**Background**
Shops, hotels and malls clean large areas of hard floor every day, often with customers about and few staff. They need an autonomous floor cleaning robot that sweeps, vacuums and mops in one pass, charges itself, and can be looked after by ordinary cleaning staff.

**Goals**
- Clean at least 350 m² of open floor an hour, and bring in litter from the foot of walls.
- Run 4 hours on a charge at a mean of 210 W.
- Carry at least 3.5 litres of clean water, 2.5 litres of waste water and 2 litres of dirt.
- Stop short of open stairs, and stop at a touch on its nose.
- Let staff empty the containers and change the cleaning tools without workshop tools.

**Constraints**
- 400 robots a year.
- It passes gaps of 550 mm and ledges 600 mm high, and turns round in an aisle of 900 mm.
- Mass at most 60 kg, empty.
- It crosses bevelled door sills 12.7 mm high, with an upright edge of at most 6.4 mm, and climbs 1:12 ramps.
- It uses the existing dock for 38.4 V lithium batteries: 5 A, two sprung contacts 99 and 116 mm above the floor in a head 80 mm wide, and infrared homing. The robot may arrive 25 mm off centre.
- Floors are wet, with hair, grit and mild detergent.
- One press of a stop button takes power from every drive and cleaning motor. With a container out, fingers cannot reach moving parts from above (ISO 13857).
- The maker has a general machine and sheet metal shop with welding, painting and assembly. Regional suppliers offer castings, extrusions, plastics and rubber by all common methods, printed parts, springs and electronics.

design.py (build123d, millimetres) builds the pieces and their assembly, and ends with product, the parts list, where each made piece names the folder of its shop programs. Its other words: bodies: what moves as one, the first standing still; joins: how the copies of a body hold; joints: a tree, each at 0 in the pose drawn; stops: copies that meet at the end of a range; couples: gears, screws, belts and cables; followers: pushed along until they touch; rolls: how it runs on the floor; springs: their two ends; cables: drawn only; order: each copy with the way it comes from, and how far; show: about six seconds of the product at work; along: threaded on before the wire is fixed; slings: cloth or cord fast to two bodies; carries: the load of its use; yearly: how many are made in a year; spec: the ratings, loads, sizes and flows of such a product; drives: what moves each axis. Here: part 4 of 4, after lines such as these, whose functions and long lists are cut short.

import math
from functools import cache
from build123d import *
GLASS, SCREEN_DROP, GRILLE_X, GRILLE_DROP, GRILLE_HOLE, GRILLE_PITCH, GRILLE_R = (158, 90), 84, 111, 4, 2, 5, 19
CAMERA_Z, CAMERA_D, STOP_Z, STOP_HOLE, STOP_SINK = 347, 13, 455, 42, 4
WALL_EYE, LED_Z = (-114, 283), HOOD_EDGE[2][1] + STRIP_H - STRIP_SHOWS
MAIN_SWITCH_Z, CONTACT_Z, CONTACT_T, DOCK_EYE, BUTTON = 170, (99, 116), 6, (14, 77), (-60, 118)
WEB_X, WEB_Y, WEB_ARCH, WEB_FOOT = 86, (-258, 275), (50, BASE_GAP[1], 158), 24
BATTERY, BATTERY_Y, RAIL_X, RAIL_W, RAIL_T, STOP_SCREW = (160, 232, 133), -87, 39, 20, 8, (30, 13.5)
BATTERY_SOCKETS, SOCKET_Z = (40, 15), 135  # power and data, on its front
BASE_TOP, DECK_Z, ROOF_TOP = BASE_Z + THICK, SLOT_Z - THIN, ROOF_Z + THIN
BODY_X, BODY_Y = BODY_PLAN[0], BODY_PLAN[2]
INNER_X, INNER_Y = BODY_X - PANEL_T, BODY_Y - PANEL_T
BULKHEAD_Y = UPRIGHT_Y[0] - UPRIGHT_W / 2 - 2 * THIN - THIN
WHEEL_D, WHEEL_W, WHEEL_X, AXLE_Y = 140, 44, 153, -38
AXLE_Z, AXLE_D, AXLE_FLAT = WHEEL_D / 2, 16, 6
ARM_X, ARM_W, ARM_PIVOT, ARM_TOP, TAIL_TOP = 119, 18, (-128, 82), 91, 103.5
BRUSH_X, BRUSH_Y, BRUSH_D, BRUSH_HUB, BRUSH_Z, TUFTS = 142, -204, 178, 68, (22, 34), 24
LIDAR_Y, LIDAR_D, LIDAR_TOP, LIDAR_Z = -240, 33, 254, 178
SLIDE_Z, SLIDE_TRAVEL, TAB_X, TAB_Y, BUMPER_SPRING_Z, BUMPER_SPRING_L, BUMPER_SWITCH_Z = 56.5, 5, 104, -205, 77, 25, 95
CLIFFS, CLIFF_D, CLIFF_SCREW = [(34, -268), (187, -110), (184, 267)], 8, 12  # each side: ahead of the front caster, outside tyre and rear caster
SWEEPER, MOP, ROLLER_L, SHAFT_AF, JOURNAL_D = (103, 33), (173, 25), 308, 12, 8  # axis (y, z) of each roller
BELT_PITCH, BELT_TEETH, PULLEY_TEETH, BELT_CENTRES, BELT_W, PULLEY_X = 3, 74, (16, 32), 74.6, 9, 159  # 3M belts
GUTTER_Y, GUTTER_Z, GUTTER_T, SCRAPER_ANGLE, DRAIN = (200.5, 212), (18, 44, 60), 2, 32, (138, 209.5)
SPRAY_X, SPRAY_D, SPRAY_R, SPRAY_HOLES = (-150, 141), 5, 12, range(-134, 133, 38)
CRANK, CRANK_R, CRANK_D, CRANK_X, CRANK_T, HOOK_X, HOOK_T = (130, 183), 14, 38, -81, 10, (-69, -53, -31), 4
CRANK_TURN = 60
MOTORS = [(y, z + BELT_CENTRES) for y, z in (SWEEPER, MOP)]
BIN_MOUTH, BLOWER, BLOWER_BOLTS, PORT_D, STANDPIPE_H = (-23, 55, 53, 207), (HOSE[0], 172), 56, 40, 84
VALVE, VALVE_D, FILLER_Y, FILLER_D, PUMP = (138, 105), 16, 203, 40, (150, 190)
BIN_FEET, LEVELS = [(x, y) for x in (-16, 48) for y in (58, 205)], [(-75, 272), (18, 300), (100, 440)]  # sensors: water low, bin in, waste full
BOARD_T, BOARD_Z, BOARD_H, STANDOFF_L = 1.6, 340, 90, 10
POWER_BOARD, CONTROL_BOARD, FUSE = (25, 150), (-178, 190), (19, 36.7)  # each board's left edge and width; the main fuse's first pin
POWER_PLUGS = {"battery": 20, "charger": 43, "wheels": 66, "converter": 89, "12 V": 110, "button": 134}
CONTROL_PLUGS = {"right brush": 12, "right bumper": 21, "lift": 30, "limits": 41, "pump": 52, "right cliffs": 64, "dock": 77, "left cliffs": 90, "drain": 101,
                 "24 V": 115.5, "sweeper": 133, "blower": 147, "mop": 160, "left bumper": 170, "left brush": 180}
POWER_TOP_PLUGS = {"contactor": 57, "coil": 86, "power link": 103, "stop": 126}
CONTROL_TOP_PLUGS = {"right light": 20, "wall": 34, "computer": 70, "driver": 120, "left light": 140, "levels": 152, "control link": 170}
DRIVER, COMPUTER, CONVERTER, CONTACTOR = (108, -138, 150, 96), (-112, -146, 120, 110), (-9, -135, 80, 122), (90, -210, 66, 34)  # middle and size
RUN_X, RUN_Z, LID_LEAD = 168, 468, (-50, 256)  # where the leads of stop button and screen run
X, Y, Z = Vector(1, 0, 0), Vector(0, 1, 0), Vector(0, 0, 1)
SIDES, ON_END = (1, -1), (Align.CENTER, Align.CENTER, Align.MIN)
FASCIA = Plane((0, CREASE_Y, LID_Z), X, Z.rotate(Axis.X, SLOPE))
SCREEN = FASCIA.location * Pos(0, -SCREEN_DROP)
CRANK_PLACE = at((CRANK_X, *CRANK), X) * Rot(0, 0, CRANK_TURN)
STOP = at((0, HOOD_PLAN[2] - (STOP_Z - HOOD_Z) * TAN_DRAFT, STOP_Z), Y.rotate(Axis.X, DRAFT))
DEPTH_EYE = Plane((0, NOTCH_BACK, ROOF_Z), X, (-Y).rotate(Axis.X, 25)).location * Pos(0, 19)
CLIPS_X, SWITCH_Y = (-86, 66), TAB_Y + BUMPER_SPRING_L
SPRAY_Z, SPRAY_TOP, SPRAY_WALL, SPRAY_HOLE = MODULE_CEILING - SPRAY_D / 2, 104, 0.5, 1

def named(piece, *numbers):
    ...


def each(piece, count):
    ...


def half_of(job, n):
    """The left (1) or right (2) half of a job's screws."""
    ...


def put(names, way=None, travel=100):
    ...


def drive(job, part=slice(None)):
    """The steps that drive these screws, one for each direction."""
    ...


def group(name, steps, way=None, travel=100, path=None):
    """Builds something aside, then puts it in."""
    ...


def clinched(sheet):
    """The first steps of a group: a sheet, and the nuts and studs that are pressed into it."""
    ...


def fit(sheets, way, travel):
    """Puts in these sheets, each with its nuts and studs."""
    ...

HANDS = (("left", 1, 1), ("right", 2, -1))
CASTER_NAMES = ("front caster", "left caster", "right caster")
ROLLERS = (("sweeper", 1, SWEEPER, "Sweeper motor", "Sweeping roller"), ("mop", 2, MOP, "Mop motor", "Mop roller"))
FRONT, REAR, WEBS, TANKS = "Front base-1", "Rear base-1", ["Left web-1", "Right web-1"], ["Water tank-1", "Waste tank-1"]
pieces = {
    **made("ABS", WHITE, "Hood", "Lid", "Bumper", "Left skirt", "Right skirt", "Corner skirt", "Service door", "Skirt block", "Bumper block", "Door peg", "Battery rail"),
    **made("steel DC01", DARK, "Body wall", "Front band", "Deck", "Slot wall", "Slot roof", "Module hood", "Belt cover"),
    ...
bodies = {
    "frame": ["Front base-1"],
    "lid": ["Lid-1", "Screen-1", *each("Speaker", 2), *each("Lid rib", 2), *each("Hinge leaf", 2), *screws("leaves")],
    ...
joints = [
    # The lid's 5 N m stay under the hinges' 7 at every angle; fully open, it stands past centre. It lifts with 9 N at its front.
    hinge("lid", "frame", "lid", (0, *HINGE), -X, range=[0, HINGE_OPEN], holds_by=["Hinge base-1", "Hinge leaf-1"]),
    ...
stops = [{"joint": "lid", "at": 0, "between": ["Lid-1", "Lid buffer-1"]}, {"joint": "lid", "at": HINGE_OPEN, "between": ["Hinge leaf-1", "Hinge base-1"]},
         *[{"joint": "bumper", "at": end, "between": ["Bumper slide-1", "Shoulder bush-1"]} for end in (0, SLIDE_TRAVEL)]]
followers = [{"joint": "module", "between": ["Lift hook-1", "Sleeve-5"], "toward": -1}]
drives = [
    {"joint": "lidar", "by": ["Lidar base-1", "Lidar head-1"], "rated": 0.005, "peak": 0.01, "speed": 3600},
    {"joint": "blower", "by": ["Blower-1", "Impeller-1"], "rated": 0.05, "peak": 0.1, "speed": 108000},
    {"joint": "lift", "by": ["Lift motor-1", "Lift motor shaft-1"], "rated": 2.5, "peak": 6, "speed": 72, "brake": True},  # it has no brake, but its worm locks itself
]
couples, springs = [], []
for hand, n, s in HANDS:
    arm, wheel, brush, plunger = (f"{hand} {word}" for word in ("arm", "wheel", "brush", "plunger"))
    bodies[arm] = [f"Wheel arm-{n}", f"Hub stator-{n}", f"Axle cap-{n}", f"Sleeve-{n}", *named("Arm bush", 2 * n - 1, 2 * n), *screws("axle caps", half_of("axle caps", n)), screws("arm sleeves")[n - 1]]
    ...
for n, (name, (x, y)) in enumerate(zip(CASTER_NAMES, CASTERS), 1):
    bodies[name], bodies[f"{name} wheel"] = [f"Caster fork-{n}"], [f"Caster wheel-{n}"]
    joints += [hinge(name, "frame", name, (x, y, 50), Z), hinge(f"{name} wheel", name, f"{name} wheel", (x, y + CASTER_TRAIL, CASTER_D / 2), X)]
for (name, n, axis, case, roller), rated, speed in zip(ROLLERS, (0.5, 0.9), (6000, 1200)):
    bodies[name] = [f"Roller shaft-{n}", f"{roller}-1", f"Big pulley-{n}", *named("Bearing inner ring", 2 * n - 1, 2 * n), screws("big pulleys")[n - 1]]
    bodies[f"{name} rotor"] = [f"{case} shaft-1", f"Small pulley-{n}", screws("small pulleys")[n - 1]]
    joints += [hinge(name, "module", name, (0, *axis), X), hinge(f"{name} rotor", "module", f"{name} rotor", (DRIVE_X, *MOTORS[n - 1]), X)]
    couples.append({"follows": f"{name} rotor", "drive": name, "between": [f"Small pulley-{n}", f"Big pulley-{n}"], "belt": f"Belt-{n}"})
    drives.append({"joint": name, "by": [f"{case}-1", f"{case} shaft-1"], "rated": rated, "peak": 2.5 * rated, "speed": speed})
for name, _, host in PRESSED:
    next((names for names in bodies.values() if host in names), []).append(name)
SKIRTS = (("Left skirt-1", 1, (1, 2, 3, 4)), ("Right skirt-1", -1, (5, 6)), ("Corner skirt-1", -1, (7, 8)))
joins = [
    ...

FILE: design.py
    *[[f"Rivet nut-{k}", name, "crimp"] for n, name in enumerate([*TANKS, "Dust bin-1"], 1) for k in (2 * n - 1, 2 * n)],  # they are upset behind the wall
    *[["Dust bin-1", foot, "rests"] for foot in each("Bin foot", 4)],
]


def rings(*numbers):
    return [*named("Bearing inner ring", *numbers), *named("Bearing outer ring", *numbers)]


def module_steps():
    drive_end = [put("Drive plate-1"), put(rings(1), -X, 20), put(rings(3), -X, 20), put("End seal-1, Roller felt-1, Roller felt-2", -X, 10)]
    for name, _, _, case, _ in ROLLERS:
        drive_end += [put(f"{case}-1, {case} shaft-1", -X, 40), *drive(f"{name} motor")]
    drive_end += [put(each("Roller shaft", 2), -X, 40), put(each("Big pulley", 2), X, 25), *drive("big pulleys")]
    for n in (1, 2):  # a belt is hung on its small pulley, and both slide on together; its motor is then pushed up in its slots
        drive_end += group(f"belt {n}", [put(f"Small pulley-{n}"), {"put": [f"Belt-{n}"], "path": [[0, 0, BELT_CENTRES], [25, 0, 0]]}], X, 25)
    drive_end += drive("small pulleys")
    return [
        *clinched("Module hood-1"), *fit("Left module arm-1, Right module arm-1, Door angle-1", Z, 50), put("Hose spigot-1", Z, 50), *drive("module arms"), *drive("door angle"), *drive("module spigot"),
        *group("spray", [put("Spray tube-1"), put("Tube plug-1", X, 12)], -Z, 90), put(each("Saddle clip", 2), -Z, 60), *drive("clips"),
        *group("lip", [*clinched("Divider-1"), put("Suction lip-1", Y, 10), *fit("Clamp strip-2", Y, 10), *drive("lip")], -Z, 60), *drive("divider"),
        put("Front flap-1", -Z, 30), *fit("Clamp strip-1", -Z, 30), *drive("front flap"), put("Mop gutter-1", Y, 30), *drive("gutter"),
        *group("drive end", drive_end, X, 360), *drive("drive plate"), put(each("Spacer", 3), X, 30), put("Belt guard-1", X, 30),
        *group("cover", [put("Belt cover-1"), put("Left flap-1", -X, 10)], X, 20), *drive("belt cover"),
        put("Sweeping roller-1, Mop roller-1", -X, 320),
        *group("door", [put("Roller door-1"), put(rings(2), X, 20), put(rings(4), X, 20), put("End seal-2, Roller felt-3, Roller felt-4", X, 10),
                        put("Right flap-1", -X, 10), put(each("Flap lug", 2), -X, 10), *drive("lugs")], -X, 30), *drive("door"),
    ]


def side_steps(hand, n, s):
    """Bumper switch, wheel and spring of one side."""
    one = slice(n - 1, n)
    switch = [*clinched(f"Switch angle-{n}"), *drive("angle pegs", one), put(f"Bumper switch-{n}, Switch plunger-{n}", -Y, 20), *drive("bumper switches", half_of("bumper switches", n)), put(f"Bumper spring-{n}", -Y, 20)]
    clevis = [put(f"Clevis-{n}"), put(named("Dowel", 2 * n - 1, 2 * n), -Z, 10)]
    wheel = [put(f"Wheel arm-{n}"), put(f"Arm bush-{2 * n - 1}", X, 12), put(f"Arm bush-{2 * n}", -X, 12), *group(f"{hand} clevis", clevis, -Z, 40), put(f"Pivot pin-{n}", s * X, 45), put(f"E-clip-{n}", s * Z, 20),
             put(f"Sleeve-{n}", Z, 20), *drive("arm sleeves", one), put(f"Hub stator-{n}, Hub rotor-{n}, Tyre-{n}", s * X, 40), put(f"Axle cap-{n}", -Z, 20), *drive("axle caps", half_of("axle caps", n))]
    seat = [*clinched(f"Spring seat-{n}"), put(f"Sleeve-{n + 2}, Buffer-{n}", -Z, 20), *drive("seat sleeves", one)]
    return [*group(f"{hand} switch", switch, path=[[0, 10, 0], [0, 0, 60], [s * 150, 0, 0]]), *drive("switch angles", half_of("switch angles", n)),
            *group(f"{hand} wheel", wheel, path=[[0, 0, 95], [s * 130, 0, 0]]), *drive("clevises", half_of("clevises", n)), put(f"Wheel spring-{n}", Z, 150),
            *group(f"{hand} seat", seat, path=[[0, 0, 28], [s * 130, 0, 0]]), *drive("spring seats", half_of("spring seats", n))]


def skirt_steps(shell, s, blocks):
    steps = [put(shell), *[put(f"Skirt block-{k}", -Y if k % 4 == 0 else -s * X, 20) for k in blocks]]
    return group(shell[:-2].lower(), steps, path=[[0, 0, 5], [s * 30, 0, 0], [0, 40, 0], [s * 200, 0, 0]])


order = [
    *group("module", module_steps()),
    *fit("Left web-1, Right web-1", Z, 160), put("Shoulder bush-5", X, 20), put("Shoulder bush-6", -X, 20), *drive("module pivots"),
    put(each("Grommet", 2), -X, 10), put(named("Foot", 1, 2), -X, 10), put(named("Foot", 3, 4), X, 10),
    *fit("Front base-1, Rear base-1", -Z, 100), *drive("web feet"),
    put("Lift motor-1, Lift motor shaft-1", -X, 120), *drive("lift motor"),
    *group("crank", [put("Lift crank-1"), put("Crank magnet-1", CRANK_PLACE.x_axis.direction, 10), put("Sleeve-5", X, 10), *drive("crank pin")], X, 30), *drive("crank"),
    put(each("Limit switch", 2), X, 30), *drive("limits"), {"put": ["Lift hook-1"], "path": [[18, 0, 0], [0, 0, 150]]}, *drive("hook"),
    *[put(f"Caster plate-{n}, Caster fork-{n}, Caster wheel-{n}", -Z, 70) for n in (1, 2, 3)], *drive("casters"),
    put(each("Cliff sensor", 6), Z, 160), *drive("cliffs"),
    *[put(f"Brush motor-{n}, Brush motor shaft-{n}", Z, 180) for n in (1, 2)], *drive("brush motors"),
    *group("slide", [*clinched("Bumper slide-1"), *drive("tab pegs")], -Z, 110), put(each("Shoulder bush", 4), -Z, 20), *drive("slide"),
    put(each("Stop pad", 2) + each("Battery rail", 2), Z, 160),
    *[step for side in HANDS for step in side_steps(*side)],
    *fit("Battery stop-1", Z, 160), *drive("battery stops", slice(2)),
    put("Suction hose-1", Z, 140), put("Hose clip-1", Z, 140), put("Hose clip-2", Z, 30),
    *group("deck", [
        *clinched("Deck-1"), put(each("Slot grommet", 2), Z, 10), *fit("Slot wall-1", Z, 20), *drive("slot wall"), *fit(", ".join(each("Upright", 4)), Z, 20), *drive("uprights"),
        put(named("Battery rail", 3, 4), -Z, 40), put(each("Battery pad", 2), -Z, 40),
        put(["Hose spigot-2", "Port gasket-3", *each("Pump", 2), *each("Tank socket", 2)], -Z, 40), *drive("deck spigot"), *drive("pump"), *drive("socket"),
        put(each("Rubber mount", 3), -Z, 40), put("Blower-1, Impeller-1", -Z, 40), *drive("blower"),
        put(each("Port gasket", 2) + each("Bin foot", 4), Z, 20), put("Cradle-1", Z, 290), *drive("cradle")], Z, 120), *drive("deck"),
    *fit("Slot roof-1", Z, 240), *drive("roof"),
    *group("boards", [put("Bulkhead-1"), put([*each("Standoff", 12), *each("Level sensor", 2), "Bin sensor-1"], Y, 15), put("Power board-1, Control board-1", -Y, 20), *drive("boards")], Z, 240), *drive("bulkhead"),
    put("Wheel driver-1, Computer-1, Converter-1, Contactor-1, Wall sensor-1", Z, 240), *drive("driver"), *drive("computer"), *drive("converter"), *drive("contactor"), *drive("wall eye"),
    *group("cameras", [put("Sensor mount-1"), put("Depth camera-1", DEPTH_EYE.z_axis.direction, 25), put("Front camera-1", -Y, 20), *drive("camera")], Z, 60), *drive("sensor mount"),
    put("Top frame-1", Z, 20), *drive("top frame"),
    *group("wall", [
        put("Body wall-1"), *group("contacts", [put("Contact plate-1"), put(each("Charging strip", 2), Y, 10), put(each("Contact sleeve", 4), -Y, 10), *drive("contacts")], -Y, 30), *drive("contact plate"),
        put("Main switch-1, Power button-1, Dock eye-1, Dock eye-2", Y, 40), put("Button nut-1", -Y, 30),
        *[put(f"{piece}-{n}", s * X, 10) for _, n, s in HANDS for piece in ("Light guide", "LED strip", "Small grommet")]], Y, 500),
    *drive("wall base"), *drive("wall deck"), *drive("wall roof"), *drive("wall uprights"),
    put("Front band-1", -Y, 160), *drive("band"),
    *[step for spec in SKIRTS for step in skirt_steps(*spec)], *drive("skirts"),
    *group("service door", [put("Service door-1"), put(each("Door magnet", 2) + each("Door peg", 2), X, 20)], -X, 30),
    put("Battery-1", -Y, 350), *group("front stop", clinched("Battery stop-2"), path=[[0, 0, 10], [0, -120, 0]]), *drive("battery stops", slice(2, 4)),
    *group("lidar", [*clinched("Lidar shelf-1"), put(named("Buffer", 3, 4), -Y, 10), put("Lidar base-1, Lidar head-1", Z, 20), *drive("lidar")], path=[[0, 0, -45], [0, -120, 0]]), *drive("lidar shelf"),
    *group("bumper", [put("Bumper-1"), put(each("Bumper block", 4), -Z, 40)], -Y, 130), *drive("bumper"),
    put(each("Felt ring", 2), -Z, 30), put(each("Brush coupling", 2), -Z, 30), *drive("couplings"), put(each("Side brush", 2), -Z, 30), *drive("brushes"),
    *group("hood", [put("Hood-1"), put("Stop cup-1", STOP.z_axis.direction, 20), put("Stop switch-1, Stop knob-1", STOP.z_axis.direction, 50), put("Stop nut-1", -STOP.z_axis.direction, 45)], Z, 210), *drive("hood"),
    *[step for n, name in enumerate(TANKS, 1) for step in group(f"tank {n}", [
        put(name), put(f"Tank valve-{n}", -Z, 20), put([f"Tank cap-{n}", *named("Rivet nut", 2 * n - 1, 2 * n)], Z, 20), put(f"Handle-{n}", Z, 20), *drive("handles", half_of("handles", n))], Z, 310)],
    *group("bin", [put("Dust bin-1"), *group("inlet", [put("Bin port-1"), put("Standpipe-1", Z, 10)], -Z, 180), put("Bin port-2", -Z, 100), put("Filter stand-1", Z, 230), put("Filter-1", Z, 230), put(named("Rivet nut", 5, 6), Z, 20),
                   *group("bin cover", [put("Bin cover-1"), put("Cover plug-1, Cover gasket-1", -Z, 20), put("Handle-3", Z, 20), *drive("bin handle"), *drive("bin handle nuts")], Z, 50),
                   *drive("bin cover")], Z, 300),
    put(each("Lid buffer", 2), Z, 20),
    *[step for n in (1, 2) for step in group(f"hinge {n}", [*clinched(f"Lid rib-{n}"), put(f"Hinge base-{n}, Hinge leaf-{n}", -Z, 30), *drive("leaves", half_of("leaves", n))], Z, 30)], *drive("hinges"),
    *group("lid", [put("Lid-1"), put("Screen-1, Speaker-1, Speaker-2", -FASCIA.z_dir, 25)], Z, 60),  # bonded as it lies on its buffers, with shims in the seam
]


def lead(d, finish, *corners, end=("frame", 1), loose=1):
    """A cable along these corners, each rounded; None keeps a coordinate. end: the body that carries so many of the last corners."""
    points = [Vector(corners[0])]
    for corner in corners[1:]:
        points.append(Vector(*[old if new is None else new for old, new in zip(points[-1], corner)]))
    ways = [(b - a).normalized() for a, b in zip(points, points[1:])]
    spots = [(0, points[0], ways[0])]
    for k, (a, b) in enumerate(zip(ways, ways[1:]), 1):
        reach = BEND * d * math.tan(math.radians(a.get_angle(b)) / 2)
        spots += [(k, points[k] - a * reach, a), (k, points[k] + b * reach, b)]
    spots.append((len(ways), points[-1], ways[-1]))
    body, first = end[0], len(points) - end[1]
    return {"d": d, "finish": finish, "through": [[body if k >= first else "frame", list(point), list(way)] for k, point, way in spots if body == "frame" or not first - loose <= k < first]}


def plug(name, beside=0):
    """Where a lead ends in a board's plug."""
    for board, plugs, z in ((POWER_BOARD, POWER_PLUGS, 8), (POWER_BOARD, POWER_TOP_PLUGS, BOARD_H - 5), (CONTROL_BOARD, CONTROL_PLUGS, 3), (CONTROL_BOARD, CONTROL_TOP_PLUGS, BOARD_H - 3)):
        if name in plugs:
            return board[0] + plugs[name] + beside, PLUG_Y, BOARD_Z + z


def socket(unit, k, beside=0):
    """The last two corners on the way into a socket of the driver or the computer."""
    x, y = unit[0] + (unit[2] / 2 - 12) * (k - 2) * 0.4 + beside, unit[1] + unit[3] / 2 - 6
    return (x, y + 32, ROOF_TOP + 14), (x, y, ROOF_TOP + 14)


def down_right(name, x, y, beside=0):
    """From a plug into the deck's right slot."""
    return plug(name, beside), (_, _, 322), (x, y, 264)


def down_left(name, x, y, z, beside=0):
    """From a plug across at that height into the deck's left slot."""
    return plug(name, beside), (_, _, z), (x, y, _)


def on_screen(*point):
    return tuple((SCREEN * Pos(point)).position)


_, BEND, PLUG_Y = None, 3.3, -9.8
RED, GREY, PLAIN, WATER = "#b3261e rubber", "grey rubber", "black rubber", "#bfe0ee plastic"

# Rails
#   38.4 V, 30 A  battery, main switch, fuse F1 on the power board; the dock charges at 5 A through F2 and two 20 A Schottky diodes, which stay under 90 C
#   38.4 V drive  the contactor, precharged through 47 ohm: wheel driver (2 x 10 A peak) and converter (11.5 A with all its loads)
#   24 V, 20 A    converter to the control board: motors, pumps and lights, 16.6 A together, on fused branches
#   12 V, 3 A     power board, switched on by the power button: computer (and from it screen, lidar and cameras), contactor coil and control logic
#   5 V, 1 A      made on the control board from 24 V or 12 V, so that it outlasts a stop or an overload: processor (3.3 V), sensors and switches
# Stop: one contact breaks the contactor's coil and the precharge, the other the wheel driver's enable. The processor reads that contact and the
#   drive rail, so it finds a welded contactor, and arms the coil again only after a reset on the screen.
# Speed: at most 0.4 m/s, a cap in the wheel driver (at a grip of 0.2 it stops in 81 mm; the cliff sensors lead by 117), 0.1 m/s backwards and within 0.3 m of what lidar or depth camera
#   see (it stops in 5 mm, the bumper's whole stroke). Down ramps the cap is 0.1 m/s; in turns and in reverse the driver also limits the wheels' push.
# A line is a sheathed cable with all its cores: 8 mm is 2 x 2.5 mm2 in silicone, behind the 30 A fuse (58 V type).
# Loads, with driver and cable
#   hub motors and their encoders   wheel driver, CAN and enable from the control board   one 6 mm cable each
#   sweeper 4 A, blower 6 A         built-in drivers, speed by PWM             plugs "sweeper" and "blower"
#   mop 2.5 A                       DRV8874 bridge, current read for jams      plug "mop"
#   brushes 1.2 A each              DRV8251A bridges, current read for jams    plugs "left brush" and "right brush"
#   lift 1 A                        DRV8251A, ends by two Hall switches        plugs "lift" and "limits"
#   pumps 0.3 A, lights 0.05 A each MOSFETs                                    plugs "pump", "drain", "left light" and "right light"
#   contactor 0.25 A                MOSFET on the power board                  plugs "coil" and "contactor"
#   bumper, cliff, wall, dock, level and bin sensors   processor inputs        plugs of their names, the bin's on "levels"; with the bin out, the blower stays off
#   battery's gauge and thermistor  CAN, on from the wheel driver              its data lead; the dock's voltage comes by the boards' link
#   lidar, cameras, screen          computer, by Ethernet and USB; the speakers hang on the screen
BATTERY_FRONT, CONTACTOR_TOP, CONVERTER_BACK, EYE_TOP = BATTERY_Y - BATTERY[1] / 2 - 6, ROOF_TOP + 47, CONVERTER[1] + CONVERTER[3] / 2 - 11, BASE_TOP + 7
(NOSE_X, NOSE_Y), SIDE_EYE, REAR_EYE = CLIFFS
cables = [
    lead(8, RED, (BATTERY_SOCKETS[0], BATTERY_FRONT, SOCKET_Z), (_, -274, _), (95, _, _), (_, -232, _), (_, -150, 202), (_, 150, _), (_, 240, 189), (10.9, 260, 162)),
    lead(3, GREY, (BATTERY_SOCKETS[1], BATTERY_FRONT, SOCKET_Z), (_, -282, _), (102, _, _), (_, -232, _), (_, -150, 202), (_, -100, _), (143, -20, _), (_, _, ROOF_TOP + 14), *socket(DRIVER, 4)),
    lead(8, RED, *down_left("battery", 138, -9, 272), (_, _, 189), (119, 70, _), (_, 255, _), (10.9, 266, 178)),
    lead(3, RED, *down_left("charger", 144.5, -8, 280, -3), (_, _, 192), (178, 50, _), (_, 252, _), (_, _, CONTACT_Z[1]), (28, _, _), (_, INNER_Y - CONTACT_T - 1.6, _)),
    lead(3, PLAIN, *down_left("charger", 148.5, -8, 285, 3), (_, _, 198), (182, 50, _), (_, 257, _), (_, _, CONTACT_Z[0] + 4), (28, _, CONTACT_Z[0]), (_, INNER_Y - CONTACT_T - 1.6, _)),
    lead(3, GREY, plug("button"), (_, _, 322), (149, -14, 280), (_, _, 186), (186, 40, _), (_, 246, _), (_, _, BUTTON[1]), (BUTTON[0], _, _), (_, BODY_Y - 24, _)),
    lead(4, RED, plug("stop"), (_, _, 445), (_, -40, _), (RUN_X, _, RUN_Z), (_, 255, _), (60, _, _), (35, _, STOP_Z), (10.5, _, _)),
    lead(8, RED, plug("contactor"), (_, _, 462), (_, -100, _), (_, CONTACTOR[1], 350), (_, _, CONTACTOR_TOP)),
    lead(3, PLAIN, plug("coil"), (_, _, 462), (_, -100, _), (CONTACTOR[0] + 15, CONTACTOR[1], 350), (_, _, CONTACTOR_TOP)),
    lead(4, GREY, plug("power link"), (_, _, 452), (120, -36, _), (0, _, _), (plug("control link")[0], PLUG_Y, _), plug("control link")),
    lead(8, RED, plug("wheels"), (_, _, 308), *socket(DRIVER, 1)),
    lead(8, RED, plug("converter"), (_, _, 324), (10, -56, 288), (_, CONVERTER_BACK, _)),
    lead(8, RED, plug("24 V"), (_, _, 310), (-28, -56, 284), (_, CONVERTER_BACK, _)),
    lead(4, RED, plug("12 V"), (_, _, 318), (_, -38, _), (-73.6, _, _), *socket(COMPUTER, 4)),
    lead(3, GREY, plug("computer"), (_, _, 446), (_, -40, _), (_, _, 330), *socket(COMPUTER, 2)),
    lead(4, GREY, plug("driver"), (_, _, 446), (_, -46, _), (_, _, 328), (DRIVER[0], -64, _), *socket(DRIVER, 2)),
    lead(2.5, GREY, (LEVELS[0][0], BULKHEAD_Y - 6, LEVELS[0][1]), (_, -14, _), (_, -28, 300), (_, _, 458), (plug("levels", -3)[0], PLUG_Y, _), plug("levels", -3)),
    lead(2.5, GREY, (LEVELS[1][0], BULKHEAD_Y - 6, LEVELS[1][1]), (_, -16, _), (_, _, 444), (-10, _, _), (plug("levels")[0], PLUG_Y, _), plug("levels")),
    lead(2.5, GREY, (LEVELS[2][0], BULKHEAD_Y - 6, LEVELS[2][1]), (_, -22, _), (-8, _, _), (plug("levels", 3)[0], PLUG_Y, _), plug("levels", 3)),
    lead(6, PLAIN, *socket(DRIVER, 3)[::-1], (134, -20, _), (_, _, 168), (94, -100, _), (90, _, 120), (_, AXLE_Y, AXLE_Z), (ARM_X - ARM_W / 2, _, _), end=("left arm", 2)),
    lead(6, PLAIN, socket(DRIVER, 0)[1], (_, -36, _), (-116, -20, _), (_, _, 168), (-94, -100, _), (-90, _, 120), (_, AXLE_Y, AXLE_Z), (ARM_W / 2 - ARM_X, _, _), end=("right arm", 2)),
    lead(5, PLAIN, *down_left("sweeper", 120.5, -8, 242), (_, _, 180), (104, 40, _), (98, MOTORS[0][0], _), (_, _, MOTORS[0][1] + 26), end=("module", 1)),
    lead(5, PLAIN, *down_left("blower", 126, -8, 248), (_, _, 180), (112, 50, _), (_, 229, 175), (70, _, _), (BLOWER[0], _, 162), (_, BLOWER[1] + 24, _)),
    lead(4, PLAIN, *down_left("mop", 131, -8, 254), (_, _, 170), (105, 110, _), (_, MOTORS[1][0], _), (_, _, MOTORS[1][1] + 17.5), end=("module", 1)),
    lead(3, PLAIN, *down_left("drain", 116, -8, 237), (_, _, 164), (165, 40, _), (_, 90, 190), (_, PUMP[1] - 40, _)),
    lead(3, GREY, *down_left("left bumper", 121, -20, 259), (_, _, 190), (_, -120, _), (TAB_X + 6, SWITCH_Y - 5, _), (_, _, BUMPER_SWITCH_Z + 6)),
    lead(4, PLAIN, *down_left("left brush", 126, -20, 264), (_, _, 190), (_, -120, _), (BRUSH_X, BRUSH_Y, _), (_, _, BASE_TOP + 67)),
    lead(2.5, GREY, *down_left("left cliffs", 112.5, -8, 227, -3), (_, _, 159), (193, 30, _), (_, 245, _), (*REAR_EYE, _), (_, _, EYE_TOP)),
    lead(2.5, GREY, *down_left("left cliffs", 113, -20, 230), (_, _, 183), (_, -150, _), (116, -262, _), (_, _, EYE_TOP - 2), (NOSE_X + 6, NOSE_Y, _)),
    lead(2.5, GREY, *down_left("left cliffs", 116.5, -20, 233, 3), (_, _, 179), (_, -60, _), (*SIDE_EYE, _), (_, _, EYE_TOP)),
    lead(4, PLAIN, *down_right("right brush", -148, -20), (_, _, 176), (-BRUSH_X, BRUSH_Y, _), (_, _, BASE_TOP + 67)),
    lead(3, GREY, *down_right("right bumper", -142, -20), (_, _, 180), (_, -110, _), (-TAB_X, SWITCH_Y - 5, _), (_, _, BUMPER_SWITCH_Z + 6)),
    lead(4, PLAIN, *down_right("lift", -147, -8), (_, _, 160), (_, 60, _), (-126, 130, _), (_, 250, _), (-WEB_X - 17, _, CRANK[1]), (_, CRANK[0] + 96, _)),
    lead(2.5, GREY, *down_right("limits", -140, -8, -2), (_, _, CRANK[1] - 2), (_, 12, _), (-104, 50, _), (_, 82.5, _), (-75, _, _), (_, CRANK[0] - 28, _)),
    lead(2.5, GREY, *down_right("limits", -136, -8, 2), (_, _, CRANK[1] + 2), (_, 10, _), (-100, 48, _), (_, 78, _), (-76, _, _), (_, _, 210), (_, CRANK[0] + 24, _), (_, _, CRANK[1] + 10)),
    lead(3, PLAIN, *down_right("pump", -131, -8), (_, _, 170), (_, 20, _), (-165, 90, 190), (_, PUMP[1] - 40, _)),
    lead(2.5, GREY, plug("wall"), (_, _, 442), (_, -34, _), (_, _, 320), (-192, -46, WALL_EYE[1]), (_, WALL_EYE[0] + 11, _)),
    lead(2.5, GREY, *down_right("right cliffs", -135, -20, -3), (_, _, 188), (_, -60, _), (-SIDE_EYE[0], SIDE_EYE[1], _), (_, _, EYE_TOP)),
    lead(2.5, GREY, *down_right("right cliffs", -131, -20), (_, _, 188), (_, -150, _), (-116, -262, _), (_, _, EYE_TOP - 2), (-NOSE_X - 6, NOSE_Y, _)),
    lead(2.5, GREY, *down_right("right cliffs", -125, -8, 3), (_, _, 162), (_, 22, _), (-110, 60, 128), (_, REAR_EYE[1], _), (-REAR_EYE[0], _, _), (_, _, EYE_TOP)),
    *[lead(2.5, GREY, *down_right("dock", x, -8, beside), (_, _, 166), (_, 22, _), (x + 15, 60, 134), (_, y, _), (s * DOCK_EYE[0], _, _), (_, _, DOCK_EYE[1]), (_, BODY_Y - 12, _))
      for s, x, y, beside in zip(SIDES, (-117, -113), (255, 251), (-2, 2))],
    *[lead(1.2, finish, plug(f"{hand} light", -s * v), (_, _, 477 + v), (s * (186 + v), -20, _), (_, -1, 430), (_, _, LED_Z + 7 + v), (s * (BODY_X + 2), _, _), (_, 12 + v, _), (s * (BODY_X + 1.6), 22 + v, LED_Z + 1.5 + v), (_, 30, _))
      for hand, n, s in HANDS for finish, v in ((RED, 0.65), (PLAIN, -0.65))],
    lead(4, GREY, *socket(COMPUTER, 1)[::-1], (-124, -21, _), (_, _, 196), (_, LIDAR_Y, _), (-27, _, _)),
    lead(3, PLAIN, (0, -256, CAMERA_Z - 6), (_, -215, _), (-96, -150, 325), (_, -65, _), *socket(COMPUTER, 3, -3.2)),
    lead(3, PLAIN, (DEPTH_EYE * Pos(0, 0, -14)).position, (DEPTH_EYE * Pos(0, 0, -50)).position, (-89.6, -175, 316), (_, -65, _), *socket(COMPUTER, 3, 3.2)),
    lead(4, GREY, *socket(COMPUTER, 0)[::-1], (-RUN_X, _, RUN_Z), (_, LID_LEAD[1], _), (LID_LEAD[0] - 3, _, _), (_, _, 500.5), (-25, _, _), (0, 236, _), (25, LID_LEAD[1], _), (60, _, _), (_, -167.2, _), on_screen(60, 51, -10), end=("lid", 4)),
    *[lead(1.2, finish, *[on_screen(s * x, v - GRILLE_DROP, -12) for x in (85, GRILLE_X - 11)], end=("lid", 2)) for s in SIDES for finish, v in ((RED, 1), (PLAIN, -1))],
    # Water hose 4 x 6: each tank's socket to its pump; from one pump to the spray tube, to the other from the gutter
    *[lead(6, WATER, (s * VALVE[0], VALVE[1] + 20, DECK_Z - 26), (_, PUMP[1] - 50, _)) for s in SIDES],
    *[lead(6, WATER, (s * VALVE[0], PUMP[1] + 50, DECK_Z - 26), (_, 262, _), (_, _, 140), (x, y, _), (_, _, z), end=("module", 1))
      for s, (x, y, z) in zip(SIDES, ((*DRAIN, GUTTER_Z[2]), (SPRAY_X[0], MOP[0], SPRAY_TOP)))],
]

product = {
    "name": "Autonomous floor cleaning robot",
    "yearly": 400,
    "pieces": pieces, "bodies": bodies, "joins": joins, "joints": joints, "stops": stops, "couples": couples, "followers": followers,
    "springs": springs, "drives": drives, "cables": cables, "order": order,
    "slings": [["Suction hose-1", "frame", "module"]],
    "rolls": {"along": [0, -1, 0], "wheels": [*[[f"{hand} wheel", f"Tyre-{n}"] for hand, n, _ in HANDS], *[[f"{name} wheel", f"Caster wheel-{n}"] for n, name in enumerate(CASTER_NAMES, 1)]]},
    "carries": [{"on": ["Water tank-1"], "newtons": 50}, {"on": ["Waste tank-1"], "newtons": 30}, {"on": ["Dust bin-1"], "newtons": 20}],
    "show": [
        {"move": {"lift": 180 - CRANK_TURN, "lidar": 360}, "seconds": 0.8},
        {"move": {"lift": 0, "lidar": 720, "left brush": 240, "right brush": 240}, "seconds": 0.8},
        {"move": {"roll": 500, "lidar": 2160, "left brush": 1680, "right brush": 1680, "sweeper": 2160, "mop": -720, "blower": 3600}, "seconds": 2.8, "steady": True},
        {"move": {"lift": 180 - CRANK_TURN, "lid": 80}, "seconds": 1.2},
        {"move": {"lift": 0, "lid": 0}, "seconds": 1},
    ],
    # The 210 W are the mean in cleaning: blower 85, rollers 55, brushes 16, pumps 2, wheels 12, electronics 27, losses 13; 960 Wh give 4.5 h.
    "spec": {"grams": 50000, "volts": 38.4, "watts": 210, "run_hours": 4},
}
